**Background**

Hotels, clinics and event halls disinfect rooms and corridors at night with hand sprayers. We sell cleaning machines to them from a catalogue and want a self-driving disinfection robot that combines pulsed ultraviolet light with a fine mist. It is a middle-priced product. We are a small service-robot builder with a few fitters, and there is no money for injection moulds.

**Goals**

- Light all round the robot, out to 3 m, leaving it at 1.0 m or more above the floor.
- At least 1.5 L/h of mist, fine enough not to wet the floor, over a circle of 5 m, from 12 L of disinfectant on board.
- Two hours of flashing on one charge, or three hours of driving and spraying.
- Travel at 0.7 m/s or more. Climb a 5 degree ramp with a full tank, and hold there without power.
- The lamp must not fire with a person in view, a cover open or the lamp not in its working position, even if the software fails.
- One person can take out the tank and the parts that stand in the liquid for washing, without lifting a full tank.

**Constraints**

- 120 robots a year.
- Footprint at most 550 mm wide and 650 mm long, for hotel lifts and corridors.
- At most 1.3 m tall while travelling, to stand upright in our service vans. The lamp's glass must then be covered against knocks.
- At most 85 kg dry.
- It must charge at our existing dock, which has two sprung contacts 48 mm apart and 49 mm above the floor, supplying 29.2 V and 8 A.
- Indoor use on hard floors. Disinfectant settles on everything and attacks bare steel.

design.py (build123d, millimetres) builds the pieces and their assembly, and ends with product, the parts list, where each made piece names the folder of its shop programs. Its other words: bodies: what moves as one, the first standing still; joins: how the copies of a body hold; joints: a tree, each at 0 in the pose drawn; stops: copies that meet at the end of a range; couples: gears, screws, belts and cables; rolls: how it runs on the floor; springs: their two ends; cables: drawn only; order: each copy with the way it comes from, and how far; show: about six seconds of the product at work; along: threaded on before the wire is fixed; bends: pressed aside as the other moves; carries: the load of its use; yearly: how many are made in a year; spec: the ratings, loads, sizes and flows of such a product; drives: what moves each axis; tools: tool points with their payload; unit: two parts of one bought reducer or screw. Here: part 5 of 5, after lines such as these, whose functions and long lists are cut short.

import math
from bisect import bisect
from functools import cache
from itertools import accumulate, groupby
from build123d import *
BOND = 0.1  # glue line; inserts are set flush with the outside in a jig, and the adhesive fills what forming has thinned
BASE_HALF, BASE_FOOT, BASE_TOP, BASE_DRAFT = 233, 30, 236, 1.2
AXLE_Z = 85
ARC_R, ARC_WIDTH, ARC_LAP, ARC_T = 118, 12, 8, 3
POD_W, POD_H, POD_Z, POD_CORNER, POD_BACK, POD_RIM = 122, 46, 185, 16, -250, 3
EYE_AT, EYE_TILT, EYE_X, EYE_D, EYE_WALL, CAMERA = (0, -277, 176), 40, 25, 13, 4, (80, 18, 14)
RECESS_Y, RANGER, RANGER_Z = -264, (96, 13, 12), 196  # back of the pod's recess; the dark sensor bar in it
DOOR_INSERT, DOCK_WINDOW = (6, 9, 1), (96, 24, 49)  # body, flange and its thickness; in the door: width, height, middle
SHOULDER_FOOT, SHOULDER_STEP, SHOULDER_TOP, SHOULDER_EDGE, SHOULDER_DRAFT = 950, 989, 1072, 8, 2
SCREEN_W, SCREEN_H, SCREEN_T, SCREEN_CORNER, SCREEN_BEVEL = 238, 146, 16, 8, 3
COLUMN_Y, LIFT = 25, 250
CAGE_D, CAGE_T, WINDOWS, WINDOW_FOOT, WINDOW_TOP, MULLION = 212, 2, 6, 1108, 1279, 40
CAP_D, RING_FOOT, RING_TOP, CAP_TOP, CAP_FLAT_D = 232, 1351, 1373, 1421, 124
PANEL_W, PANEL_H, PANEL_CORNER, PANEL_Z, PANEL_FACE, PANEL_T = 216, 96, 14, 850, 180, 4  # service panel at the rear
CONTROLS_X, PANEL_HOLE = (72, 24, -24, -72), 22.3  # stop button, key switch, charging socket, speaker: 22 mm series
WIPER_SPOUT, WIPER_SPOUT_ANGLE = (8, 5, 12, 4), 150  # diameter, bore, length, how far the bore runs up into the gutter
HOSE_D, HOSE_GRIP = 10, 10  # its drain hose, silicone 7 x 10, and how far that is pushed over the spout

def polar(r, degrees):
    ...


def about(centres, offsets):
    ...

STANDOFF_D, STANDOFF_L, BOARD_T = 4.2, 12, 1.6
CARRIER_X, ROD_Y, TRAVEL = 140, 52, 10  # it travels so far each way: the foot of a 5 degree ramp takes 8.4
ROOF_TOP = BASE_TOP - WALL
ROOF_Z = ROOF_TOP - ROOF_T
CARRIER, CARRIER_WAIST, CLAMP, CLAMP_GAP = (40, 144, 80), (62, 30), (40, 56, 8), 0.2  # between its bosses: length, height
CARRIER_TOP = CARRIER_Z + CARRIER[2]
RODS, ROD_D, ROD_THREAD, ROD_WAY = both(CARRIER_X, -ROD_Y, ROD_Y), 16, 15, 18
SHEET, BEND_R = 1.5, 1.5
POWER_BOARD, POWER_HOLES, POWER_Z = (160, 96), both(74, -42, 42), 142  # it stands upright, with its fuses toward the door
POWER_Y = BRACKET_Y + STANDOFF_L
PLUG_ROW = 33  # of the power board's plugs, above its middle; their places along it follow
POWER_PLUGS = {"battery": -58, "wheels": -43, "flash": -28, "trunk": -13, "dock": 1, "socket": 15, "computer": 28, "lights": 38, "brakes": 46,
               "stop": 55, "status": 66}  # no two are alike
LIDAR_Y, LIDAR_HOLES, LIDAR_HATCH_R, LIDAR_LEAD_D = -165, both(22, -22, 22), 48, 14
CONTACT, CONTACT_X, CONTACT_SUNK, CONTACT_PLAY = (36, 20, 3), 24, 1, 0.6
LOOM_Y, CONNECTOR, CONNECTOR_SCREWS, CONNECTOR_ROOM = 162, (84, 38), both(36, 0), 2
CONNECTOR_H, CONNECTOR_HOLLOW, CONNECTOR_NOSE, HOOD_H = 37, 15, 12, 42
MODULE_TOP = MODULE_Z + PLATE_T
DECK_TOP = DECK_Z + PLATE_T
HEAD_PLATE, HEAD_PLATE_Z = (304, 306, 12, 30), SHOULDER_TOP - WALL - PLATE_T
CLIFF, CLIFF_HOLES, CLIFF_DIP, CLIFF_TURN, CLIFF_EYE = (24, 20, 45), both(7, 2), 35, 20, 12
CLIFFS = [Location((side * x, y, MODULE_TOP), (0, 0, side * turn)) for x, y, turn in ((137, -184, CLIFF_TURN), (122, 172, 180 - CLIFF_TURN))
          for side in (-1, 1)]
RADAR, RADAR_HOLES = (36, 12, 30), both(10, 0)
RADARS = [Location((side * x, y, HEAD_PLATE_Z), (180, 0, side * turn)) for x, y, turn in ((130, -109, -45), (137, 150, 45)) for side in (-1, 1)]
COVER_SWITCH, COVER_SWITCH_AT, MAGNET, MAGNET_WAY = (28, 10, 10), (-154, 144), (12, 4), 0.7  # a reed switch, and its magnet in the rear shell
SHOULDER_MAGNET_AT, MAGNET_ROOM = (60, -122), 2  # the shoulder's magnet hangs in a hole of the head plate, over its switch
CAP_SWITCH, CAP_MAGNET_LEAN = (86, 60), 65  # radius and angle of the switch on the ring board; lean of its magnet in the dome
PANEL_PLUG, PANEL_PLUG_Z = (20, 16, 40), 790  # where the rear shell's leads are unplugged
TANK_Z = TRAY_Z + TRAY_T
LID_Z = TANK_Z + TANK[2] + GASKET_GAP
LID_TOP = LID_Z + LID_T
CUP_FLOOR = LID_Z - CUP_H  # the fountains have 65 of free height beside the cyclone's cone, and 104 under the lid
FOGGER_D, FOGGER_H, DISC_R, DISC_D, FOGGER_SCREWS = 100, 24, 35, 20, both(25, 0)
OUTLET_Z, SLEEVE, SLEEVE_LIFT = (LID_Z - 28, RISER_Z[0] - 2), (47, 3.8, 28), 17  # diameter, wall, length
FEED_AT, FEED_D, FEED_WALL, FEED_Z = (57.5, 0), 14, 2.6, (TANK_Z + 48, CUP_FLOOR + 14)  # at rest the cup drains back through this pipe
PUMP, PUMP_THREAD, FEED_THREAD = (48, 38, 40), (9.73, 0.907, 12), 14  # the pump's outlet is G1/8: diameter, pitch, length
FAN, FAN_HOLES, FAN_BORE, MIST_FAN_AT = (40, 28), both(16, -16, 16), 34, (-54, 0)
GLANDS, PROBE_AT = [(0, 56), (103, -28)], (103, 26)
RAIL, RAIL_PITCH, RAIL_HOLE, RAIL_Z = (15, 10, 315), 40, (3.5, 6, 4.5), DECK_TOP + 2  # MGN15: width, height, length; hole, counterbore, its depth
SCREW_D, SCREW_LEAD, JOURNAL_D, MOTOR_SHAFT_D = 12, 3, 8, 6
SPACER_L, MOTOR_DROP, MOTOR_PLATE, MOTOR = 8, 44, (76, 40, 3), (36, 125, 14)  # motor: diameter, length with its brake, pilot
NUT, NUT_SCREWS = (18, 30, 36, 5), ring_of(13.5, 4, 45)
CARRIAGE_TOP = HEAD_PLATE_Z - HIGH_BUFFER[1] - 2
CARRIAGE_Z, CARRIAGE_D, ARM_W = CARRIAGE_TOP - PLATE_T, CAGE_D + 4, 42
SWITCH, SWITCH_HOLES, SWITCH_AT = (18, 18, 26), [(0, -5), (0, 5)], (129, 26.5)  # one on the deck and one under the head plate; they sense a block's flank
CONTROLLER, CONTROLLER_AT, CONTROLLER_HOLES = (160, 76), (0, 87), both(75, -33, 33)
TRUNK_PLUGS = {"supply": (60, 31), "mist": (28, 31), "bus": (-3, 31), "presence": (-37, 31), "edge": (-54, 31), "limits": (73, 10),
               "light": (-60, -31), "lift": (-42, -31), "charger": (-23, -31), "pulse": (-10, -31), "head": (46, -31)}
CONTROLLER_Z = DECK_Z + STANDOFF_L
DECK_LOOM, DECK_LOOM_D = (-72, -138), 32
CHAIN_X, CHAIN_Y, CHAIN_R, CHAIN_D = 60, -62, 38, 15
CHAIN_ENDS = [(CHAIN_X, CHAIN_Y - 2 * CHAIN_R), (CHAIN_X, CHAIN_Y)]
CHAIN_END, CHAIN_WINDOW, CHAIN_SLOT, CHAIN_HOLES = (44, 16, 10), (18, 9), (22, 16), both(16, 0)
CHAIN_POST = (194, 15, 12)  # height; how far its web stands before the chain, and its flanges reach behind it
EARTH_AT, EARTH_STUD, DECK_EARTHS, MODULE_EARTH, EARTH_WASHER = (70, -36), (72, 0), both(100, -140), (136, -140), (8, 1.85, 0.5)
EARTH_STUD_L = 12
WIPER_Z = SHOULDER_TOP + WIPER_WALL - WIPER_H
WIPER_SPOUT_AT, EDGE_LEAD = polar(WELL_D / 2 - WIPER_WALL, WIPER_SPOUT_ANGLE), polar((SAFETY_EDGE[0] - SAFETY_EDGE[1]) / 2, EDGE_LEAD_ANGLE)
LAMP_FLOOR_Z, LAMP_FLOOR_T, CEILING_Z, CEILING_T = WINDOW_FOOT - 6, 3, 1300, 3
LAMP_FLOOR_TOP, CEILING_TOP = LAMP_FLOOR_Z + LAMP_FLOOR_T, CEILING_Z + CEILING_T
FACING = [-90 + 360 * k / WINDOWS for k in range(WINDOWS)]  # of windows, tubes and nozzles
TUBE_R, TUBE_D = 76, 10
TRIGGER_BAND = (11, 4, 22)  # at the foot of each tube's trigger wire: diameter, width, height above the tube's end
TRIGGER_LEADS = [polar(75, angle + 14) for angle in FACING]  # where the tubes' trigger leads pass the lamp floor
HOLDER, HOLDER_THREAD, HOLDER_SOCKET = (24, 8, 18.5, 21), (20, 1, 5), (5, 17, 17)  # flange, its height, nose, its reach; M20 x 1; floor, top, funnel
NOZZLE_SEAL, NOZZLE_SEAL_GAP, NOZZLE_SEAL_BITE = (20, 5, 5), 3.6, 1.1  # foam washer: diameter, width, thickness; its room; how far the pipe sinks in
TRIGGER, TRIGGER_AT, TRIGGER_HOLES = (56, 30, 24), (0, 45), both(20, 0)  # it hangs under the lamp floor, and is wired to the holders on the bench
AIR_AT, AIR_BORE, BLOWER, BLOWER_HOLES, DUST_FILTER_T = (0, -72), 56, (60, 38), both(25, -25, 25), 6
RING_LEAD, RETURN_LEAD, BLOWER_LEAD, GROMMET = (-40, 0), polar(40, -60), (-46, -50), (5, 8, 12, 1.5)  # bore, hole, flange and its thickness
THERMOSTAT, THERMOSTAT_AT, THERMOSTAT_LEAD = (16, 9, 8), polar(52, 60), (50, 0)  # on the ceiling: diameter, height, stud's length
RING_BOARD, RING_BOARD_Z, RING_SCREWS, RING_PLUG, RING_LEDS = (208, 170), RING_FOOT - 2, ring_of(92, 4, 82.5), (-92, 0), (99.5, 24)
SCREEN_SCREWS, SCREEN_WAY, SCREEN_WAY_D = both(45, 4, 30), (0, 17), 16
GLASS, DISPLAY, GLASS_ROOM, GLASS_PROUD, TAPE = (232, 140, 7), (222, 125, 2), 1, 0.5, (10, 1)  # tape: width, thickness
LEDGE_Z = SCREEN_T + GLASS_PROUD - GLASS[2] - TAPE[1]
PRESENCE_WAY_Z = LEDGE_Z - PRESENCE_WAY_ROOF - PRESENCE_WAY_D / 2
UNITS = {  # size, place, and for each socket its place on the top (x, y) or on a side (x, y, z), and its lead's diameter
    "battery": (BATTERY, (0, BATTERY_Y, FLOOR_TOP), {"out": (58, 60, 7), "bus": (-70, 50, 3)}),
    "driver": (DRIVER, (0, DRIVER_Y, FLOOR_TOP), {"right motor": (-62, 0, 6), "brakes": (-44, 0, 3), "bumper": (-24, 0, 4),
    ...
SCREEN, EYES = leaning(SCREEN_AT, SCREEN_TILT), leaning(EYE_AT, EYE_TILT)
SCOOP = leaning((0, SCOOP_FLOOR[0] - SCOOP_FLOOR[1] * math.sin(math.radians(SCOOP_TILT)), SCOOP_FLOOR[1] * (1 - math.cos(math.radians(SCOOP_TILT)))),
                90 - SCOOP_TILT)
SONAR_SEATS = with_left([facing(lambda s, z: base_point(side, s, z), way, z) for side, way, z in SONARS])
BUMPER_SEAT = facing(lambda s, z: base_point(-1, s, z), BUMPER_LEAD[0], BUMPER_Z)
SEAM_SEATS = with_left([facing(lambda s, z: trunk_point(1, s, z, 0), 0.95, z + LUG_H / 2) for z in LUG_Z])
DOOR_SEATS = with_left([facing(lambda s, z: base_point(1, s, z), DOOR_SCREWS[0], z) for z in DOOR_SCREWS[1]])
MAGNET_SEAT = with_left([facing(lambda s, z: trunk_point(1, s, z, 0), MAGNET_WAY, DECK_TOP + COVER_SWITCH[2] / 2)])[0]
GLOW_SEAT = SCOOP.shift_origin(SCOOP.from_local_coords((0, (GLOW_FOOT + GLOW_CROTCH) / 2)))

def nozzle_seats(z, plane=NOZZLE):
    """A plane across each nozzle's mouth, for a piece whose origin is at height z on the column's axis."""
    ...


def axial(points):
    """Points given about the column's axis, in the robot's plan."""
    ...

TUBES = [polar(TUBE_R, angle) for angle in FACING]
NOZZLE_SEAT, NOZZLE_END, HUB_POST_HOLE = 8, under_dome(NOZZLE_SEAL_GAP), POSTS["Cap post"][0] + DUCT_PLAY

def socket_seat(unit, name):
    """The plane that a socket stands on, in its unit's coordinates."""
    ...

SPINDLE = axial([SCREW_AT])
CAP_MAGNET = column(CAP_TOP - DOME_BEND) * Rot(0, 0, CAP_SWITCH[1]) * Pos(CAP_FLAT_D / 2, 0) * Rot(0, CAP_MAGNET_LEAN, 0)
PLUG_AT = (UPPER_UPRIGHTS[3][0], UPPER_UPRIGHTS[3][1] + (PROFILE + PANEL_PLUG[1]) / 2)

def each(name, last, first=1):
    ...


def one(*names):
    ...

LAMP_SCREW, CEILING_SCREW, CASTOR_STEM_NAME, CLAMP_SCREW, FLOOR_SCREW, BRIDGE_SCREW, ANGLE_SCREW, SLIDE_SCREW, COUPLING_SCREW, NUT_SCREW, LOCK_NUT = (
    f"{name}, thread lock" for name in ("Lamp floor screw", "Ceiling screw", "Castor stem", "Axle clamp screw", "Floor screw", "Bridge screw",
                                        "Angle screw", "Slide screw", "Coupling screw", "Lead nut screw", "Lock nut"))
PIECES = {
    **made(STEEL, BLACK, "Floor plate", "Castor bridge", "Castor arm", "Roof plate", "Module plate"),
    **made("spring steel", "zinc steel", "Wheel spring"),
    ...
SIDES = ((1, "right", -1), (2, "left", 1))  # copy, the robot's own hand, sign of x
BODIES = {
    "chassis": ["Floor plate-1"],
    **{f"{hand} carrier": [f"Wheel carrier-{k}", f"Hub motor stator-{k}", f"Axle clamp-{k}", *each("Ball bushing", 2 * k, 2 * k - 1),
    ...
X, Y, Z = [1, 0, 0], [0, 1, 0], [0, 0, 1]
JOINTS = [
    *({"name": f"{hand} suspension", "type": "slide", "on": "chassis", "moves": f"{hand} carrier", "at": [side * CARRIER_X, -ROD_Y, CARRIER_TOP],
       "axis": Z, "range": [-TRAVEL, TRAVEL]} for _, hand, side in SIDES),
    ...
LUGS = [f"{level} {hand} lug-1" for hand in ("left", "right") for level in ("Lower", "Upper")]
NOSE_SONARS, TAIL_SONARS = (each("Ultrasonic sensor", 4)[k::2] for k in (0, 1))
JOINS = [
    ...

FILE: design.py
    # Hot-air welds in PP and HDPE
    ["Cyclone-1", "Tank lid-1", "weld"], ["Dip pipe-1", "Cyclone-1", "weld"], ["Riser flange-1", "Riser-1", "weld"], ["Drain pipe-1", "Tank-1", "weld"],
    ["Cup floor-1", "Atomising cup-1", "weld"], ["Cup flange-1", "Atomising cup-1", "weld"], ["Feed pipe-1", "Cup floor-1", "weld"],
    ["Outlet pipe-1", "Tank lid-1", "weld"],
    *([copy, "Cone plate-1", "weld"] for copy in each("Focus cone", 6)),
    *([f"Foot bearing {ring} ring-{k}", other, "press"] for k in (1, 2)
      for ring, other in (("inner", "Lead screw-1"), ("outer", "Bearing housing-1"))),
    ["Top bearing outer ring-1", "Head plate-1", "press"],
    ["Top bearing inner ring-1", "Lead screw-1", "press"],  # a push fit that floats along its journal
    *([copy, "Lift deck-1", "glue"] for copy in (*each("Low buffer", 2), "Cover switch-1")),
    *([copy, "Head plate-1", "glue"] for copy in each("High buffer", 2)), ["Panel plug-1", "Upper upright-4", "glue"],
    *([copy, "Lamp floor-1", "glue"] for copy in each("Reflector", 6)),
    *([copy, "Floor plate-1", "glue"] for copy in each("Wheel buffer", 4)),
    ["Mist duct-1", "Mist gland-1", "weld"], ["Lamp floor-1", "Cage-1", "weld"],  # TIG: all round the duct, and stitches under the floor
    *([copy, "Mist hub-1", "weld"] for copy in each("Nozzle pipe", 6)), *([copy, "Cap dome-1", "glue"] for copy in each("Nozzle seal", 6)),
    ["Quartz ring-1", "Lamp floor-1", "glue"], ["Quartz ring-2", "Lamp ceiling-1", "glue"],
    *([copy, "Lamp ceiling-1", "press"] for copy in each("Crown standoff", 3)),
    *([copy, "Front shell-1", "glue"] for copy in (*one("Left vent", "Right vent", "Scoop"), *LUGS)), ["Chest light-1", "Chest LED module-1", "glue"],
    ["Chest LED module-1", "Scoop-1", "glue"],
    *([f"Lug insert-{k}", lug, "press"] for k, lug in enumerate(LUGS, 1)),
    *([copy, "Screen housing-1", "press"] for copy in each("Screen insert", 4)),
    *([copy, "Base shell-1", "press"] for copy in each("Door insert", 4)),
    ["Cap light ring-1", "Cap dish-1", "glue"], ["Service panel-1", "Rear shell-1", "glue"], ["Filler plug-1", "Tank-1", "press"],
    ["Shoulder rim-1", "Shoulder-1", "glue"], ["Safety edge-1", "Shoulder-1", "glue"], ["Wiper-1", "Shoulder-1", "snap"],
    ["Filler collar-1", "Rear shell-1", "glue"], ["Cover magnet-1", "Rear shell-1", "glue"],
    ["Cover switch-2", "Head plate-1", "glue"], ["Cover magnet-2", "Shoulder-1", "glue"],
    ["Cover switch-3", "Ring board-1", "glue"], ["Cover magnet-3", "Cap dome-1", "glue"],
    ["Screen tape-1", "Screen housing-1", "glue"], ["Screen tape-1", "Touchscreen-1", "glue"], ["Battery pad-1", "Board bracket-1", "glue"],
    ["Presence sensor-1", "Screen housing-1", "glue"],
]

ABOVE, BELOW, AHEAD, BEHIND = Z, [0, 0, -1], [0, -1, 0], Y


def put(copies, way=None, travel=30):
    return {"put": [copies] if isinstance(copies, str) else copies, **({"from": [round(v, 4) for v in way], "travel": travel} if way else {})}


def group(name, *steps):
    return {"group": name, "steps": list(steps)}


def wheel_unit(k):
    return group(f"wheel unit {k}", put(f"Wheel carrier-{k}"), put(each("Ball bushing", 2 * k, 2 * k - 1), BELOW, 90),
                 put([f"Hub motor stator-{k}", f"Hub motor rotor-{k}", f"Tyre-{k}"], BELOW), put(f"Axle clamp-{k}", BELOW),
                 put(each(CLAMP_SCREW, 4 * k, 4 * k - 3), BELOW))


ORDER = [
    put("Floor plate-1"),
    put([*each("Base post", 4), *each("Bridge post", 8), *each("Guide rod", 4), *one("Battery stop", "Battery bridge", "Nose block")], ABOVE),
    put(each(FLOOR_SCREW, 16) + each("Nose block screw", 2), BELOW), put(each("Bracket screw", 6), ABOVE), put(each("Wheel buffer", 4), ABOVE, 170),
    *(step for k, _, _ in SIDES for step in (wheel_unit(k), put(f"@wheel unit {k}", ABOVE, 240))),
    put(each("Bump stop", 4), ABOVE, 80), put(each("Wheel spring", 4), ABOVE, 80),
    put(["Castor bridge-1", *each("Castor arm", 2)], ABOVE), put(each(BRIDGE_SCREW, 8), ABOVE), put(each("Castor post", 2), ABOVE),
    *(put([f"{CASTOR_STEM_NAME}-{k}", f"Castor fork-{k}", f"Castor wheel-{k}"], BELOW, 80) for k in range(1, 5)), put(each("Castor nut", 2), ABOVE),
    *(group(f"contact {k}", put(f"Charging contact-{k}"), put(f"Contact screw-{k}", BEHIND, 40), put(f"Contact nut-{4 + k}", AHEAD, 40)) for k in (1, 2)),
    group("dock contacts", put("Contact block-1"), put("@contact 1", BEHIND, 40), put("@contact 2", BEHIND, 40),
          put(each("Contact nut", 2), AHEAD), put(each("Contact nut", 4, 3), AHEAD)),
    put("@dock contacts", BELOW), put(each("Block screw", 2), BELOW),
    group("roof", put("Roof plate-1"), put([*each("Gap post", 4), *each("Nose stud", 2), *one("Lidar", "Module socket")], ABOVE),
          put(each("Gap post screw", 4) + each("Lidar screw", 4) + each("Socket screw", 2), BELOW)),
    put("@roof", ABOVE), put(each("Roof screw", 10), ABOVE), put("Downpipe-1", ABOVE, 200),  # a press holds the roof down on the springs
    group("pod", put("Sensor pod-1"), put("Depth camera-1", -EYES.z_dir, 40), put("Obstacle sensor-1", AHEAD, 50)),
    group("base cover", put("Base shell-1"),
          *(put(f"{name}-{k}", [side * way, 0, 0]) for name,
            way in (("Light backing", -1), ("Wheel LED strip", -1), ("Wheel light", 1), ("Wheel cover", 1)) for k, _, side in SIDES),
          put("Spill rail-1", ABOVE), *(put(copy, seat.z_dir) for copy, seat in zip(TAIL_SONARS, SONAR_SEATS[1::2])),
          *(put(f"Door insert-{k}", -seat.z_dir) for k, seat in enumerate(DOOR_SEATS, 1))),
    put("@base cover", ABOVE, 260), put(each("Base shell screw", 4), ABOVE),

    group("pan", put("Drip pan-1"), put("Pan spout-1", BELOW)),
    group("trunk frame", put("Module plate-1"), put("Waist band-1", BELOW, 70), put(each("Band screw", 4), BELOW),
          put([*each("Lower upright", 4), *each("Lug post", 2), *each("Cliff sensor", 4), *one("Tray post", "Earth washer")], ABOVE, 60),
          put(each("Plate screw", 7) + each("Cliff sensor screw", 8), BELOW), put("Earth screw-1", ABOVE), put("@pan", ABOVE, 60),
          put(each("Slot nut", 4), ABOVE, 420), put(each("Tank runner", 2), ABOVE, 420),
          *(put(each("Runner screw", 2 * k, 2 * k - 1), [-side, 0, 0]) for k, _, side in SIDES), put(each("Tray stop screw", 2), ABOVE),
          put(one("Flash charger", "Pulse unit"), ABOVE, 80), put(each("Plate screw", 15, 8), BELOW)),
    put("@trunk frame", ABOVE, 60), put(each("Module screw", 4), ABOVE), put("Module plug-1", ABOVE, 80), put(each("Plug screw", 2), ABOVE, 60),

    group("spindle", put("Bearing housing-1"), *(put([f"Foot bearing inner ring-{k}", f"Foot bearing outer ring-{k}"], BELOW) for k in (2, 1)),
          put(one("Lead screw", "Lead nut"), ABOVE, 60), put("Bearing spacer-1", BELOW, 40), put(one(LOCK_NUT), BELOW)),
    group("motor", put("Motor plate-1"), put(one("Lift motor", "Lift motor shaft"), BELOW), put(each("Motor screw", 4), ABOVE)),
    group("ceiling", put("Lamp ceiling-1"), put([*each("Crown standoff", 3), "Quartz ring-2"], BELOW),
          put([*each("Cap post", 3), *each("Ceiling grommet", 3), "Thermostat-1"], ABOVE), put([*each(CEILING_SCREW, 3), "Thermostat nut-1"], BELOW)),
    group("duct", put("Mist gland-1"), put("Mist duct-1", ABOVE)),
    group("lamp floor", put("Lamp floor-1"), put("Earth stud-1", ABOVE)),
    group("cage", put("Cage-1"), put("@lamp floor", BELOW, 60), put([*each("Floor grommet", 9), "Quartz ring-1"], ABOVE, 210),
          put([*each("Tube holder", 6), "Trigger unit-1", "Earth washer-5"], BELOW, 70), put(one("Earth nut", "Cage collar"), BELOW, 70),
          put(each("Trigger screw", 2), ABOVE, 210)),
    group("lamp", put("Carriage-1"), put([*each("Cage post", 3), *each("Floor post", 3), "Earth washer-4"], ABOVE), put("Earth screw-4", ABOVE),
          put(each("Carriage screw", 6), BELOW),
          put([*each("Slide angle", 2), "Chain end-2", "Carriage grommet-1"], BELOW), put(each(ANGLE_SCREW, 8), BELOW, 60),
          put(each("Chain screw", 4, 3), ABOVE), put("Gland seal-1", ABOVE), put("@duct", ABOVE), put(each("Gland screw", 3), ABOVE),
          put("Lamp fan-1", BELOW), put("Dust filter-1", BELOW), put(each("Lamp fan screw", 4), BELOW, 60),
          put("@cage", ABOVE, 290), put(each(LAMP_SCREW, 3), ABOVE, 240), put(each("Flash tube", 6), ABOVE, 240),
          put(each("Reflector", 6), ABOVE, 240), put("Quartz window-1", ABOVE, 240),
          put("@ceiling", ABOVE, 50), put(each(CEILING_SCREW, 6, 4), ABOVE), put(each("Tube holder", 12, 7), ABOVE)),
    group("head plate", put("Head plate-1"), put(one("Top bearing inner ring", "Top bearing outer ring"), BELOW),
          put([*each("High buffer", 2), *each("Presence radar", 4), "Limit switch-2", "Cover switch-2"], BELOW),
          put(each("High switch screw", 2) + each("Radar screw", 8), ABOVE)),
    *(group(f"guide {k}", put(f"Rail post-{k}"), put([f"Lift rail-{k}", f"Rail block-{k}"], [-side, 0, 0]),
            put(each("Rail screw", 8 * k - 2, 8 * k - 7), [-side, 0, 0]),
            {**put(each("Rail screw", 8 * k, 8 * k - 1), [-side, 0, 0]), "aside": {f"Rail block-{k}": [0, 0, -2 * RAIL_PITCH]}}) for k, _, side in SIDES),
    group("chain post", put("Chain post-1"), put("Chain end-1", BELOW), put(each("Chain screw", 2), ABOVE)),
    group("riser", put("Riser-1"), put("Riser flange-1", BELOW, 60), put("Riser sleeve-1", BELOW)),
    group("lift", put("Lift deck-1"), put(each("Deck standoff", 4), BELOW),
          put([*one("Trunk board", "Deck grommet", "Cover switch"), *each("Earth washer", 3, 2), *each("Low buffer", 2)], ABOVE),
          put(each("Trunk board screw", 4) + each("Earth screw", 3, 2), ABOVE),
          put("Board cover-1", ABOVE, 60), put("@chain post", ABOVE), put(each("Deck bracket screw", 6), ABOVE),
          put("@spindle", ABOVE, 50), put(each("Housing screw", 3), ABOVE), put(each("Motor post", 4), BELOW),
          put(each("Motor post screw", 4), ABOVE),
          put([*each("Upper upright", 4), "Limit switch-1"], ABOVE), put("@guide 1", ABOVE), put("@guide 2", ABOVE),
          put(each("Upright screw", 6) + each("Low switch screw", 2), BELOW), put("Panel plug-1", BEHIND), put("@lamp", ABOVE, 90),
          *(put(each(SLIDE_SCREW, 4 * k, 4 * k - 3), [-side, 0, 0]) for k, _, side in SIDES),
          *({"put": [f"{NUT_SCREW}-{k}"], "path": [[0, 0, -70], [math.copysign(200, x), 0, 0]]} for k, (x, _) in enumerate(NUT_SCREWS, 1)),
          # The screw's bare foot stands on an anvil while its top bearing is pushed on; coupling and motor follow.
          put("@head plate", ABOVE, 390), put(each("Head plate screw", 6), ABOVE),
          put("Coupling-1", BELOW), put("@motor", BELOW), put(each("Motor post screw", 8, 5), BELOW), put(each(COUPLING_SCREW, 2), X, 180),
          put("@riser", BELOW, 360), put(each("Riser screw", 2), BELOW)),
    put("@lift", ABOVE, 200), put(each("Deck screw", 4), ABOVE),

    group("cones", put("Cone plate-1"), put(each("Focus cone", 6), ABOVE)),
    group("atomiser", put("Cup floor-1"), put("Feed pipe-1", BELOW), put("Atomising cup-1", ABOVE), put("Cup flange-1", ABOVE), put("Pump-1", BELOW),
          put("Ultrasonic fogger-1", ABOVE, 190), put(each("Fogger screw", 2), BELOW),
          put("@cones", ABOVE, 170), put(each("Cone plate screw", 2), ABOVE, 180)),
    group("mist unit", put("Tank lid-1"), put("Outlet pipe-1", ABOVE, 60), put("Cyclone-1", BELOW, 40), put("Dip pipe-1", BELOW),
          put("@atomiser", BELOW, 140), put(each("Cup thumb screw", 2), BELOW), put([*each("Cable gland", 2), "Mist fan-1"], ABOVE), put("Level probe-1", ABOVE, 360),
          put(each("Mist fan screw", 4), ABOVE, 40)),
    group("drained tank", put("Tank-1"), put("Drain pipe-1", BEHIND), put("Drain valve-1", BEHIND)),
    group("tank", put("Tank tray-1"), put(each("Tank post", 4), ABOVE), put(each("Tank post screw", 4), BELOW), put("@drained tank", ABOVE, 370),
          put("Lid gasket-1", ABOVE), put("@mist unit", ABOVE, 370), put(each("Lid thumb screw", 4), ABOVE)),
    {**put("@tank", BEHIND, 360), "aside": {"Riser sleeve-1": [0, 0, SLEEVE_LIFT]}}, put("Tray thumb screw-1", ABOVE),

    *(group(lug[:-2], put(lug), put(f"Lug insert-{k}", seat.z_dir)) for k, (lug, seat) in enumerate(zip(LUGS, SEAM_SEATS), 1)),
    group("scoop", put("Scoop-1"), put("Chest LED module-1", SCOOP.z_dir), put("Chest light-1", SCOOP.z_dir)),
    group("front cover", put("Front shell-1"), put("Left vent-1", X, 60), put("Right vent-1", [-1, 0, 0], 60), put("@scoop", BEHIND, 60),
          *(put("@" + lug[:-2], -seat.z_dir) for lug, seat in zip(LUGS, SEAM_SEATS))),
    {"put": ["@front cover"], "path": [[0, 0, 4], [0, -380, 0]]}, put(each("Lug screw", 4), ABOVE),
    group("screen", put("Screen housing-1"), put(each("Screen insert", 4), -SCREEN.z_dir), put("Screen tape-1", SCREEN.z_dir),
          put(one("Touchscreen", "Touchscreen display"), SCREEN.z_dir), put("Presence sensor-1", -SCREEN.y_dir)),
    group("shoulder", put("Shoulder-1"), put(one("Shoulder rim", "Safety edge"), ABOVE), put("Wiper-1", ABOVE), put("Cover magnet-2", BELOW), put("@screen", SCREEN.z_dir),
          put(each("Screen screw", 4), -SCREEN.z_dir)),
    put("@shoulder", ABOVE, 480), put(each("Shoulder screw", 4), ABOVE),
    put("Crown-1", ABOVE, 150),
    group("dish", put("Cap dish-1"), put("Ring board-1", ABOVE), put(each("Ring board screw", 4), ABOVE), put("Cover switch-3", ABOVE),
          put("Cap light ring-1", ABOVE)),
    put("@dish", ABOVE, 110), put(each("Crown screw", 3), ABOVE, 100),
    group("nozzles", put("Mist hub-1"), *(put(f"Nozzle pipe-{k}", seat.z_dir) for k, seat in enumerate(nozzle_seats(0), 1)),
          put("Hub O-ring-1", BELOW)),
    group("dome", put("Cap dome-1"), put("Cover magnet-3", -Plane(CAP_MAGNET).z_dir, 20),
          *(put(f"Nozzle seal-{k}", -seat.z_dir, 20) for k, seat in enumerate(nozzle_seats(0, NOZZLE_END), 1))),
    put("@nozzles", ABOVE, 110), put("@dome", ABOVE, 60), put(each("Dome screw", 3), ABOVE),
    group("panel", put("Service panel-1"), put(one("Emergency stop button", "Key switch", "Charging socket", "Speaker"), BEHIND, 50),
          put(each("Panel nut", 4), AHEAD, 50)),
    group("rear cover", put("Rear shell-1"), put("@panel", AHEAD, 60), put("Filler collar-1", BEHIND), put("Cover magnet-1", -MAGNET_SEAT.z_dir)),
    put("@rear cover", BEHIND, 200), *(put(f"Rear shell screw-{k}", seat.z_dir) for k, seat in enumerate(SEAM_SEATS, 1)), put("Filler plug-1", ABOVE),

    {"put": ["Wheel driver-1"], "path": [[0, 0, 45], [0, -220, 0]]}, {"put": each("Driver thumb screw", 2), "path": [[0, 0, 45], [0, -220, 0]]},
    {"put": ["Navigation computer-1"], "path": [[0, 0, 6], [0, -170, 0]]}, put(each("Computer thumb screw", 2), ABOVE), put("Wi-Fi antenna-1", AHEAD),
    group("nose", put("Base nose-1"), put("@pod", BEHIND, 60), put("Bumper strip-1", AHEAD, 120), put("Intake filter-1", BEHIND, 120),
          put("Nose lug-1", BEHIND), *(put(copy, seat.z_dir) for copy, seat in zip(NOSE_SONARS, SONAR_SEATS[::2]))),
    put("@nose", AHEAD, 300), put(each("Nose screw", 2), AHEAD, 50),

    put("Battery-1", BEHIND, 340),
    group("power", put("Board bracket-1"), put([*each("Bracket standoff", 4), "Battery pad-1"], AHEAD), put("Power board-1", BEHIND),
          put(each("Power board screw", 4), BEHIND)),
    put("@power", BEHIND, 120), put(each("Bracket thumb screw", 2), ABOVE, 9),
    put("Battery door-1", BEHIND), *(put(f"Door screw-{k}", seat.z_dir) for k, seat in enumerate(DOOR_SEATS, 1)),
]

# Rails, all from the battery (25.6 V) through fuse F1 (30 A) of the power board:
#   steady 24 V, fuse F5 (4 A) and the key switch: navigation computer, touchscreen, wheel lights, and the stop button's two contacts
#   switched 24 V, behind relays K1 and K2 in series, each with its coil on one of those contacts: wheel driver (both hub motors, with Hall
#       sensors and encoders; 16 A at peak), flash charger (11 A, fuse F2) and trunk board (8 A, fuse F3). The computer reads the voltage
#       behind each relay, and braking current passes them by a diode
#   brake release, 24 V 0.8 A, behind K1 and the small relay K3, whose coil shares K2's contact: through fuse F7 (2 A), the wheel driver's two
#       brake outputs and the motor leads. From there too a 10 ohm resistor, with a resettable fuse, charges the switched rail before K2 pulls in
#   5 V, 2 A, from the computer: lidar, depth camera, obstacle, cliff and ultrasonic sensors; from the screen's hub: presence sensor
#   charge, 29.2 V, 8 A, from the dock contacts (fuse F4) or the socket (fuse F6), each through a diode of its own
# The bumper opens the wheel driver's stop input. The computer reads the battery's gauge, and speaks the warning before the lamp is armed.
# Routes, schedules and the order to start or stop reach the computer by Wi-Fi.
# The trunk board (RS485 to the computer) has a fuse in each branch, and:
#   the lift motor's bridge, brake output and encoder input, limited to 300 N up and 80 N down; the safety edge lies in its "down" line
#   switches for pump, mist fan, fogger, chest light, cap ring and lamp fan; inputs for limit switches, level probe and the lamp fan's tacho
#   the arming output for flash charger, pulse unit and trigger unit. It is fed through the four radars, the cover switches, a relay that the upper
#       limit switch holds in, and the head's thermostat, all in series: a person, an open rear shell, shoulder or cap, a lowered head or 70 C at its ceiling
#       stops the lamp and empties the capacitor, whatever the program does
# Plugs of different jobs differ in kind or in their number of poles; only the enables of charger and pulse unit, which lie in parallel, are alike.
# The flash charger fills the pulse unit. The six tubes lie across it in parallel, and the trigger unit fires them in turn, each by a coil of its
# own and the wire round its glass: 100 J, 2.5 times a second.
# The 2 kV return is tied to the frame at the pulse unit. Earth leads join it to module plate, deck, flash charger, carriage and cage.
BEND = 3.2  # radius of a cable's bends, in diameters


def rounded(corners, radius):
    """Points and directions along a run of straights whose corners are rounded."""
    ways = [(b - a).normalized() for a, b in zip(corners, corners[1:])]
    marks = [(corners[0], ways[0])]
    for corner, before, after in zip(corners[1:], ways, ways[1:]):
        half = math.radians(before.get_angle(after) / 2)
        crown = corner + (after - before).normalized() * radius * (1 / math.cos(half) - 1)
        marks += [(corner - before * radius * math.tan(half), before), *([(crown, (before + after).normalized())] if half > 0.4 else []),
                  (corner + after * radius * math.tan(half), after)]
    marks.append((corners[-1], ways[-1]))
    return [mark for mark, (then, _) in zip(marks, marks[1:]) if (then - mark[0]).length > radius / 8 or mark is marks[0]] + marks[-1:]


def lead(d, colour, *corners, body="chassis"):
    """A cable by its corners (x, y, z) or (x, y, z, body). From one body to the next it hangs free."""
    runs = groupby(corners, key=lambda p: p[3] if len(p) > 3 else body)
    return {"d": d, "finish": f"{colour} rubber",
            "through": [[owner, [round(v, 1) for v in spot], [round(v, 3) for v in way]]
                        for owner, run in runs for spot, way in rounded([Vector(*p[:3]) for p in run], BEND * d)]}


def twin(apart, *corners, body="chassis"):
    """A red and a black wire side by side."""
    return [lead(2, colour, *(tuple(Vector(p[:3]) + Vector(apart) * way) for p in corners), body=body) for colour, way in (("red", 1), ("black", -1))]


def on(plane, *points):
    return [tuple(plane.from_local_coords(point)) for point in points]


def head(*points):
    """Points of the lamp head, given about the column's axis."""
    return [(x, y + COLUMN_Y, z, "lamp head") for x, y, z in points]


def plug(unit, name, z):
    """From that height straight down into a socket of a cased unit."""
    x, y, top = socket_seat(unit, name).origin + Vector(UNITS[unit][1])
    return [(x, y, z), (x, y, top)]


def dripping(unit, name, y, top):
    """Down from that height at y, round a loop from which drips fall, and up into a socket in a unit's flank."""
    seat, reach = socket_seat(unit, name), BEND * UNITS[unit][2][name][-1] + 2
    end = seat.origin + Vector(UNITS[unit][1])
    x, u, z = end + seat.z_dir * reach
    return [(x, y, top), (x, y, z - 2 * reach), (x, u, z - 2 * reach), (x, u, z), tuple(end)]


def mouth(unit, name, reach):
    """From so far out straight into a socket in a unit's side."""
    seat = socket_seat(unit, name)
    return [tuple(seat.origin + Vector(UNITS[unit][1]) + seat.z_dir * out) for out in (reach, 0)]


def power(name, z, aside=0):
    """Rearward out of a plug of the power board, and up or down to that height."""
    x, y, level = aside - POWER_PLUGS[name], POWER_Y + BOARD_T, POWER_Z + PLUG_ROW
    return [(x, y, level), (x, y + 44, level), (x, y + 44, z)]


def trunk(name, z, aside=0):
    """Up out of a plug of the trunk board."""
    x, y = about(axial([CONTROLLER_AT]), [TRUNK_PLUGS[name]])[0]
    return [(x + aside, y, CONTROLLER_Z + BOARD_T), (x + aside, y, z)]


def to_socket(x, y, under):
    """From that height under the roof up into the module socket."""
    return [(x, LOOM_Y + y, under), (x, LOOM_Y + y, ROOF_TOP + CONNECTOR_HOLLOW)]


def loom(row, level, climb, top):
    """Out of the module plug, to the left below the tank's way out, and up the corner behind the upright."""
    y, z = LOOM_Y - 12 + 10 * row, MODULE_TOP + 7 + 8 * level
    return [(CONNECTOR[0] / 2, y, z), (62, y, z), (100, 145 + 8 * row, z), (136, 145 + 7 * row, z), (*climb, z), (*climb, top)]


def to_lid(aside, z, *corners):
    """From the mist unit's one plug over the deck's rear edge, and forward under it."""
    x = TRUNK_PLUGS["mist"][0] + aside
    return [*trunk("mist", 774, aside), (x, 169, 774), (x, 169, z), *corners]


def to_front(name, x, u, v, z):
    """From the trunk board along the deck, and down through its grommet."""
    hole_x, hole_y = axial([DECK_LOOM])[0]
    return [*trunk(name, 774), (x, 44, 766), (x, -10, 760), (hole_x + u, hole_y + v, 760), (hole_x + u, hole_y + v, z)]


def chain(u, front):
    """Over the chain post, through the drag chain and up through the carriage."""
    (x, fixed), (_, moving), top = *CHAIN_ENDS, DECK_TOP + CHAIN_POST[0]
    return [(x + u, front, top + 24), (x + u, fixed + COLUMN_Y, top + 24), (x + u, fixed + COLUMN_Y, top - SHEET - CHAIN_END[2]),
            *head((x + u, moving, CARRIAGE_Z - CHAIN_END[2]), (x + u, moving, CARRIAGE_TOP + 18))]


def holder_side(k, toward, z):
    """On a holder of tube k at that height, on the side toward another point."""
    way = (Vector(*toward) - Vector(*TUBES[k])).normalized() * HOLDER[0] / 2
    return head((TUBES[k][0] + way.X, TUBES[k][1] + way.Y, z))[0]


def tube_link(k, r, z, d, colour):
    """From a holder of tube k to the next one's, by a point at that radius."""
    via = polar(r, FACING[k] + 180 / WINDOWS)
    return lead(d, colour, holder_side(k, via, z), *head((*via, z)), holder_side(k + 1, via, z))


def trigger_lead(k, *corners):
    """From a coil of the trigger unit up through the lamp floor, and to the band of tube k."""
    z = LAMP_FLOOR_Z + HOLDER_SOCKET[0] + TRIGGER_BAND[2] + TRIGGER_BAND[1] / 2
    band = Vector(*TUBES[k]) + (Vector(*TRIGGER_LEADS[k]) - Vector(*TUBES[k])).normalized() * TRIGGER_BAND[0] / 2
    return lead(2.5, "white", *head(*corners, (*TRIGGER_LEADS[k], corners[-1][2]), (*TRIGGER_LEADS[k], z), (band.X, band.Y, z)))


def radar_lead(k, end):
    """Down out of one end of a radar."""
    return on(Plane(RADARS[k]), (8 * end, 0, RADAR[2]), (8 * end, 0, RADAR[2] + 18))


HIGH, LOW = 220, 203  # the two levels at which leads run under the roof
FOGGER_GLAND, PUMP_GLAND = axial(GLANDS)
PLUG_SIDE, PLUG_TOP, TRIGGER_SIDE = PLUG_AT[0] + PANEL_PLUG[0] / 2, PANEL_PLUG_Z + PANEL_PLUG[2], TRIGGER[0] / 2
HOLDER_FOOT, HOLDER_TOP = LAMP_FLOOR_Z - HOLDER[1] / 2, CEILING_TOP + HOLDER[1] / 2
EARTH_TAG = EARTH_WASHER[2] + 2  # the height of a screw's head over its plate
RIGHT_EARTH, LEFT_EARTH = ((*point, DECK_TOP + EARTH_TAG) for point in axial(DECK_EARTHS))
TRIGGER_FRONT, TRIGGER_REAR = (TRIGGER_AT[1] + way * TRIGGER[1] / 2 for way in (-1, 1))
CABLES = [
    # Base: drives and computer.
    lead(7, "red", *power("battery", HIGH), *plug("battery", "out", HIGH)),
    lead(7, "red", *power("wheels", HIGH), *plug("driver", "supply", HIGH)),
    lead(3, "yellow", *power("brakes", HIGH), *plug("driver", "brakes", HIGH)),
    *(lead(6, "black", *((side * (CARRIER_X - CARRIER[0] / 2 - out), 0, AXLE_Z, f"{hand} carrier") for out in (0, 3)), (side * 104, -10, 180),
           (side * 104, -10, LOW + 6), *plug("driver", f"{hand} motor", LOW + 6)) for _, hand, side in SIDES),
    lead(5, "red", *power("computer", HIGH), (-33, 140, HIGH), *plug("computer", "supply", HIGH)),
    lead(4, "grey", *power("status", HIGH), *plug("computer", "status", HIGH - 7)),
    lead(3, "grey", *plug("battery", "bus", LOW)[::-1], *plug("computer", "battery bus", LOW - 4)),
    lead(4, "grey", *plug("computer", "wheel bus", 186)[::-1], *plug("driver", "bus", 186)),
    *(lead(4, colour, *power("dock", 112, 2.5 * side), (side * CONTACT_X, 213, 80), (side * CONTACT_X, 213, DOCK_WINDOW[2]),
           (side * CONTACT_X, 227, DOCK_WINDOW[2])) for side, colour in ((-1, "red"), (1, "black"))),

    # Base: sensors and lights. The nose's leads have loops, so that it can be drawn 150 forward before they are unplugged.
    lead(4, "grey", (0, LIDAR_Y, ROOF_TOP), (0, LIDAR_Y, 210), *plug("computer", "lidar", 186)),
    lead(4, "grey", *on(EYES, (30, 0, -EYE_WALL - CAMERA[2]), (30, 0, -40)), (80, -246, 146), (112, -140, 152), (84, -134, 180),
         *plug("computer", "camera", 180)),
    lead(3, "grey", (0, RECESS_Y + RANGER[2] - 1, RANGER_Z), (0, POD_BACK + 12, RANGER_Z), (-84, -150, 207), (-112, -166, 203), (-112, -176, 182),
         *plug("computer", "ranger", 180)),
    *(lead(3, "grey", *on(seat, (0, 0, -14), (0, 0, -30)), (side * 160, -120, 150), (side * 126, -120, 168), (side * 80, -218, 168),
           *plug("computer", f"{hand} front sonar", 168)) for (_, hand, side), seat in zip(SIDES, SONAR_SEATS[::2])),
    *(lead(3, "grey", *on(seat, (0, 0, -14), (0, 0, -26)), (side * 190, 150, 192), (side * 175, -140, 192),
           *plug("computer", f"{hand} rear sonar", 192)) for (_, hand, side), seat in zip(SIDES, SONAR_SEATS[1::2])),
    *(wire for side, z in ((-1, 212), (1, 226)) for wire in twin(
        (0.8, 0.8, 0), *power("lights", z, 2 * side), (-38 + 2 * side, 14, z), (side * 150, 14, z), (side * 200, 0, AXLE_Z + ARC_R - 6),
        (side * 221.5, 0, AXLE_Z + ARC_R - 6))),
    *twin((0.8, 0, 0.8), *plug("driver", "bumper", 178)[::-1], (0, -128, 178), (70, -126, 176), (100, -84, 140), (124, -110, 128),
          (100, -230, 130),
          *on(BUMPER_SEAT, (0, 0, -24), (0, 0, BOND))),

    # The loom in the base, up to the module socket.
    *(lead(d, colour, *power(name, z), *to_socket(x, y, z)) for name, d, colour, x, y, z in (
        ("flash", 7, "red", 17, 2, HIGH), ("trunk", 6, "red", 7, 6, HIGH), ("socket", 5, "red", -7, 7, HIGH), ("stop", 5, "yellow", -18, 6, 212))),
    *(lead(d, "grey", *plug("computer", name, z)[::-1], *to_socket(x, -7, z)) for name, d, x, z in (
        ("screen", 5, 19, LOW), ("trunk bus", 4, 10, LOW), ("speaker", 3, -3, LOW), ("right cliff", 3, -11, LOW - 6), ("left cliff", 3, 3, LOW - 6))),

    # The loom in the trunk, from the module plug.
    lead(7, "red", *loom(0, 1, (177, 131), 554), (177, -128, 554), (-96, -128, 554), *dripping("charger", "supply", -180, 554)),
    lead(6, "red", *loom(1, 1, (156, 150), 778), (78, 176, 778), *trunk("supply", 778)[::-1]),
    lead(5, "red", *loom(1, 2, (164, 149), 820), (PLUG_SIDE, 147, 820)),
    lead(5, "yellow", *loom(1, 3, (163, 141), 809), (PLUG_SIDE, 141, 809)),
    lead(5, "grey", *loom(0, 2, (164, 131), 930), (160, -70, 930), (116, -130, 985),
         (30, -152, 1000), *on(SCREEN, (*SCREEN_WAY, -48), (*SCREEN_WAY, GLASS_PROUD - GLASS[2]))),
    lead(4, "grey", *loom(0, 3, (155, 140), 760), (104, 177, 760), (TRUNK_PLUGS["bus"][0], 177, 774), *trunk("bus", 774)[::-1]),
    lead(3, "grey", *loom(0, 0, (171, 143), 798), (PLUG_SIDE, 146, 798)),
    *(cable for (_, hand, side), front, rear in zip(SIDES, map(Plane, CLIFFS[:2]), map(Plane, CLIFFS[2:])) for cable in (
        lead(3, "grey", *((side * x, LOOM_Y + 13, 283) for x in (CONNECTOR[0] / 2, 70)), *on(rear, (side * 30, 2, 4.5), (side * CLIFF[0] / 2, 2, 4.5))),
        lead(3, "grey", *on(rear, (-side * CLIFF[0] / 2, 2, 10), (-side * 30, 2, 10)), (side * 190, 130, 286), (side * 190, -110, 286),
             *on(front, (side * 30, 2, 10), (side * CLIFF[0] / 2, 2, 10))))),
    lead(3, "grey", *on(SCREEN.offset(-SCREEN_T), *((0, y, PRESENCE_WAY_Z) for y in (-SCREEN_H / 2, -50)), (0, -36, LEDGE_Z + TAPE[1]))),
    lead(6, "orange", *mouth("charger", "out", 24)[::-1], *mouth("pulse unit", "in", 24)),

    # The rear shell's leads have a loop, so that it can be set down before they are unplugged.
    *(lead(d, colour, *((PLUG_AT[0] + u, PLUG_AT[1] + v, z) for z in (PLUG_TOP, top)), (x, 158, top), (x, 158, PANEL_Z + 10.5))
      for x, (d, colour, u, v, top) in zip(CONTROLS_X, ((4, "yellow", -5, 4, 936), (4, "red", 5, 4, 944), (5, "red", -4, -3, 952)))),
    *twin((0.8, 0.8, 0), *((PLUG_AT[0] + 5, PLUG_AT[1] - 3, z) for z in (PLUG_TOP, 960)), *((CONTROLS_X[3], 158, z) for z in (960, PANEL_Z + 10.5))),

    # From the trunk board to the mist unit.
    lead(4, "black", *to_lid(14, 718, (*FOGGER_GLAND, 718), (*FOGGER_GLAND, CUP_FLOOR + 103), (0, 90, CUP_FLOOR + 63), (0, 90, CUP_FLOOR + 12),
                             (0, COLUMN_Y + FOGGER_D / 2, CUP_FLOOR + 12))),
    lead(4, "black", *to_lid(6, 726, (*PUMP_GLAND, 726), (*PUMP_GLAND, TANK_Z + 120), (100, COLUMN_Y, TANK_Z + 70), (100, COLUMN_Y, TANK_Z + 28),
                             (FEED_AT[0] + PUMP[0] / 2, COLUMN_Y, TANK_Z + 28))),
    lead(3, "grey", *to_lid(-4, 710, *((*axial([PROBE_AT])[0], z) for z in (710, LID_TOP + 14)))),
    lead(3, "black", *to_lid(-14, 704, *((MIST_FAN_AT[0], y, LID_TOP + z) for y, z in ((100, 20), (70, 14), (COLUMN_Y + FAN[0] / 2, 14))))),

    # The wiper's drain hose, which is tied to the uprights and ends over the drip pan.
    lead(HOSE_D, "black", *((*axial([WIPER_SPOUT_AT])[0], z) for z in (WIPER_Z - WIPER_SPOUT[2] + HOSE_GRIP, 1000)), (-176, 102, 920), (-180, 104, 700),
         (-178, 136, 600), (-178, 136, 317), (-126, 124, 313)),

    # From the trunk board to the lift, the lights and the lamp's supply.
    lead(5, "black", *to_front("lift", -51, 5, 0, 573), (2 - MOTOR[0] / 2, SPINDLE[0][1], 573)),
    lead(3, "grey", *to_front("charger", -45, -1, 8, 640), *dripping("charger", "enable", -175, 610)),
    lead(3, "grey", *to_front("pulse", -40, 3, -8, 640), (-36, -150, 640), *dripping("pulse unit", "enable", -175, 640)),
    *twin((0.8, 0.8, 0), *to_front("light", -58, -7, -2, 700), (-30, -190, 680), *on(GLOW_SEAT, (0, 0, -20), (0, 0, 0))),
    lead(3, "grey", *trunk("limits", 778, -2), (71, 56, 778), *((*axial([SWITCH_AT])[0], z) for z in (779, DECK_TOP + SWITCH[2]))),
    lead(3, "grey", *trunk("limits", 782, 2), (75, 60, 783), (142, 70, 783), (142, 70, 990),
         *((*axial([SWITCH_AT])[0], z) for z in (1020, HEAD_PLATE_Z - SWITCH[2]))),
    lead(3, "yellow", *trunk("edge", 772), (-54, 166, 772), (-54, 166, 960), *((*axial([EDGE_LEAD])[0], z) for z in (1020, SHOULDER_TOP))),

    # The loop that feeds the arming output: cover switches and radars. The cap's switch lies in the thermostat's line.
    lead(3, "yellow", *radar_lead(1, -1), *((*SHOULDER_MAGNET_AT, z) for z in (1016, HEAD_PLATE_Z - COVER_SWITCH[2]))),
    lead(3, "yellow", *trunk("presence", 777, -2), (-39, 170, 777), (-110, 168, 777), *((*COVER_SWITCH_AT, z) for z in (772, DECK_TOP + COVER_SWITCH[2]))),
    lead(4, "yellow", *trunk("presence", 783, 2), (-35, 175, 783), (-130, 160, 783), (-130, 160, 960), *radar_lead(2, 0)[::-1]),
    lead(4, "yellow", *radar_lead(2, 1), (-80, 168, 1016), (80, 168, 1016), *radar_lead(3, -1)[::-1]),
    *(lead(4, "yellow", *radar_lead(1 + k, side), (side * 160, 112, 1016), (side * 158, -70, 1016), *radar_lead(k - 1, side)[::-1])
      for k, _, side in SIDES),

    {"d": CHAIN_D, "finish": "black plastic",
     "through": [[body, [x, y + COLUMN_Y, z - CHAIN_END[2]], way] for body, (x, y), z, way in zip(
         ("chassis", "lamp head"), CHAIN_ENDS, (DECK_TOP + CHAIN_POST[0] - SHEET, CARRIAGE_Z), (BELOW, ABOVE))]},
    lead(6, "orange", *dripping("pulse unit", "out", -176, 630)[::-1], (CHAIN_X - 5.5, -154, 700), *chain(-5.5, -154),
         *head((50, 38, 1078), (TRIGGER_SIDE, 38, 1084))),
    lead(5, "grey", *trunk("head", 774), (50, 40, 764), (50, -2, 756), (90, -24, 756), (88, -140, 756), (CHAIN_X + 1, -148, 830), *chain(1, -148),
         *head((58, 50, 1073), (TRIGGER_SIDE, 50, 1083))),

    lead(3, "green", LEFT_EARTH, (*LEFT_EARTH[:2], 770), (94, -138, 810), (CHAIN_X + 6.5, -140, 860), *chain(6.5, -140),
         *head((*EARTH_AT, CARRIAGE_TOP + 18), (*EARTH_AT, CARRIAGE_TOP + EARTH_TAG))),

    # The other earth leads.
    *(lead(3, "green", *dripping(unit, "earth", -198, 660)[::-1], (screw_head[0], -152, 710), (screw_head[0], -152, DECK_TOP + 8), screw_head)
      for unit, screw_head in (("charger", RIGHT_EARTH), ("pulse unit", LEFT_EARTH))),
    lead(3, "green", *mouth("pulse unit", "plate earth", 18)[::-1], (*MODULE_EARTH, MODULE_TOP + EARTH_TAG)),
    lead(3, "green", *head((*EARTH_AT, CARRIAGE_TOP + EARTH_TAG), (74, -20, CARRIAGE_TOP + 8), (*EARTH_STUD, CARRIAGE_TOP + 12),
                           (*EARTH_STUD, LAMP_FLOOR_TOP - EARTH_STUD_L))),

    # In the head: 2 kV from the trigger unit's terminals to the tubes' feet, a trigger lead to each tube, and one earthed return from their tops.
    *(lead(3, "orange", *head((side * TRIGGER_SIDE, TUBES[k][1], HOLDER_FOOT)), holder_side(k, (0, TUBES[k][1]), HOLDER_FOOT))
      for k, side in ((2, 1), (4, -1))),
    lead(3, "orange", *head((*TUBES[3], LAMP_FLOOR_Z - HOLDER[1]), (*TUBES[3], 1083), (0, TRIGGER_REAR, 1083))),
    *(tube_link(k, 61, HOLDER_FOOT, 3, "orange") for k in (0, 1, 4)),
    trigger_lead(0, (-12, TRIGGER_FRONT, 1083), (-36, 12, 1083), (-32, -30, 1083)),
    trigger_lead(1, (24, TRIGGER_FRONT, 1088), (42, 10, 1087), (42, -10, 1087)),
    trigger_lead(2, (TRIGGER_SIDE, 56, 1090)), trigger_lead(3, (-18, TRIGGER_REAR, 1086)), trigger_lead(4, (-TRIGGER_SIDE, 56, 1090)),
    trigger_lead(5, (-24, TRIGGER_FRONT, 1093), (-50, 10, 1092), (-52, -20, 1088)),
    *(tube_link(k, TUBE_R, HOLDER_TOP, 2.5, "black") for k in range(WINDOWS - 1)),
    lead(3, "black", *head((16, TRIGGER_FRONT, 1095), (36, 0, 1093), (*RETURN_LEAD, 1088), (*RETURN_LEAD, CEILING_TOP + 12)),
         holder_side(0, RETURN_LEAD, HOLDER_TOP)),
    lead(3, "yellow", *head((TRIGGER_SIDE, 44, 1092), (48, 30, 1092), (*THERMOSTAT_LEAD, 1090), (*THERMOSTAT_LEAD, CEILING_TOP + 11),
                            (46, 24, CEILING_TOP + 7), (THERMOSTAT_AT[0] + 5.6, THERMOSTAT_AT[1] - 5.6, CEILING_TOP + 5))),
    lead(2.5, "yellow", *head(*((*polar(r, CAP_SWITCH[1]), z) for r, z in (
        (49, CEILING_TOP + THERMOSTAT[1]), (49, 1334), (76, 1366), (CAP_SWITCH[0], 1366))))),
    lead(3, "black", *head((-TRIGGER_SIDE, 48, 1082), (-54, 36, 1076), (*BLOWER_LEAD, 1074), (*BLOWER_LEAD, 1036), (-BLOWER[0] / 2, -60, 1036))),
    *twin((0, 1.1, 0), *head((-TRIGGER_SIDE, 38, 1086), (-46, 30, 1086), (*RING_LEAD, 1086), (*RING_LEAD, 1310), (-50, 0, 1319), (-50, 0, 1334),
                             (-76, 0, 1366), (*RING_PLUG, 1366), (*RING_PLUG, RING_BOARD_Z + BOARD_T)), body="lamp head"),
]

FLOWS = [
    {"of": "water", "bar": 0.1, "in": [*axial([FEED_AT])[0], FEED_Z[0] - PUMP[2] + 2], "bore": 6,  # from the tank to the cup
     "out": [*axial([FEED_AT])[0], FEED_Z[1] - 2]},
    {"of": "air", "bar": 0.002, "in": [*axial([MIST_FAN_AT])[0], LID_Z + 4], "bore": 9,  # it carries the mist through cyclone, riser and duct
     "out": [round(v, 1) for v in nozzle_seats(0, NOZZLE_END)[0].offset(NOZZLE_SEAL_GAP).origin + Vector(0, COLUMN_Y, 0)]},
]

product = {
    "name": "Pulsed-UV and mist disinfection service robot",
    "yearly": 120,
    "pieces": PIECES,
    "bodies": BODIES,
    "joins": JOINS,
    "joints": JOINTS,
    "stops": [*({"joint": f"{hand} suspension", "at": end, "between": [f"Wheel carrier-{k}", f"{stop}-{2 * k}"]} for k, hand, _ in SIDES
                for end, stop in ((TRAVEL, "Bump stop"), (-TRAVEL, "Wheel buffer"))),
              {"joint": "lamp lift", "at": -LIFT - 2, "between": ["Slide angle-1", "Low buffer-1"]},
              {"joint": "lamp lift", "at": 2, "between": ["Carriage-1", "High buffer-1"]}],
    "springs": [{"copy": f"Wheel spring-{k}", "from": [f"{SIDES[x > 0][1]} carrier", [x, y, CARRIER_TOP]], "to": ["chassis", [x, y, ROOF_Z]]}
                for k, (x, y) in enumerate(RODS, 1)],
    "bends": [["Wiper-1", "Crown-1"], ["Wiper-1", "Cage collar-1"]],
    "couples": [{"follows": "lead screw", "drive": "lamp lift", "ratio": -360 / SCREW_LEAD, "between": ["Lead screw-1", "Lead nut-1"], "unit": True}],
    "drives": [*({"joint": f"{hand} wheel", "by": [f"Hub motor stator-{k}", f"Hub motor rotor-{k}"], "rated": 5, "peak": 12, "speed": 540,
                  "brake": True} for k, hand, _ in SIDES),
               {"joint": "lamp lift", "by": ["Lift motor-1", "Lift motor shaft-1"], "rated": 200, "peak": 300, "speed": 20,
                "brake": True}],
    "tools": [{"on": "Tank-1", "at": [0, COLUMN_Y, TANK_Z + 100], "payload_kg": 12}],
    "rolls": {"along": AHEAD, "wheels": [*([f"{hand} wheel", f"Tyre-{k}"] for k, hand, _ in SIDES),
                                         *([f"castor wheel {k}", f"Castor wheel-{k}"] for k in range(1, 5))]},
    "carries": [{"on": ["Tank-1"], "newtons": 120}],
    "cables": CABLES,
    "order": ORDER,
    "show": [{"move": {"lamp lift": -LIFT}, "seconds": 1.5}, {"move": {"roll": 600}, "seconds": 2}, {"move": {"lamp lift": 0}, "seconds": 1.5},
             {"light": True, "seconds": 1}],
    "spec": {"size": [2 * BASE_HALF, None, CAP_TOP], "grams": 70000,
             "work": [{"drive": "lamp lift", "by": "motor", "out": "lamp lift", "travel": LIFT, "newtons": 60, "rated": 200}],
             "volts": 25.6, "watts": 340, "run_hours": 2, "flows": FLOWS},  # while it flashes; driving and spraying take 230 W, for 3 hours
}
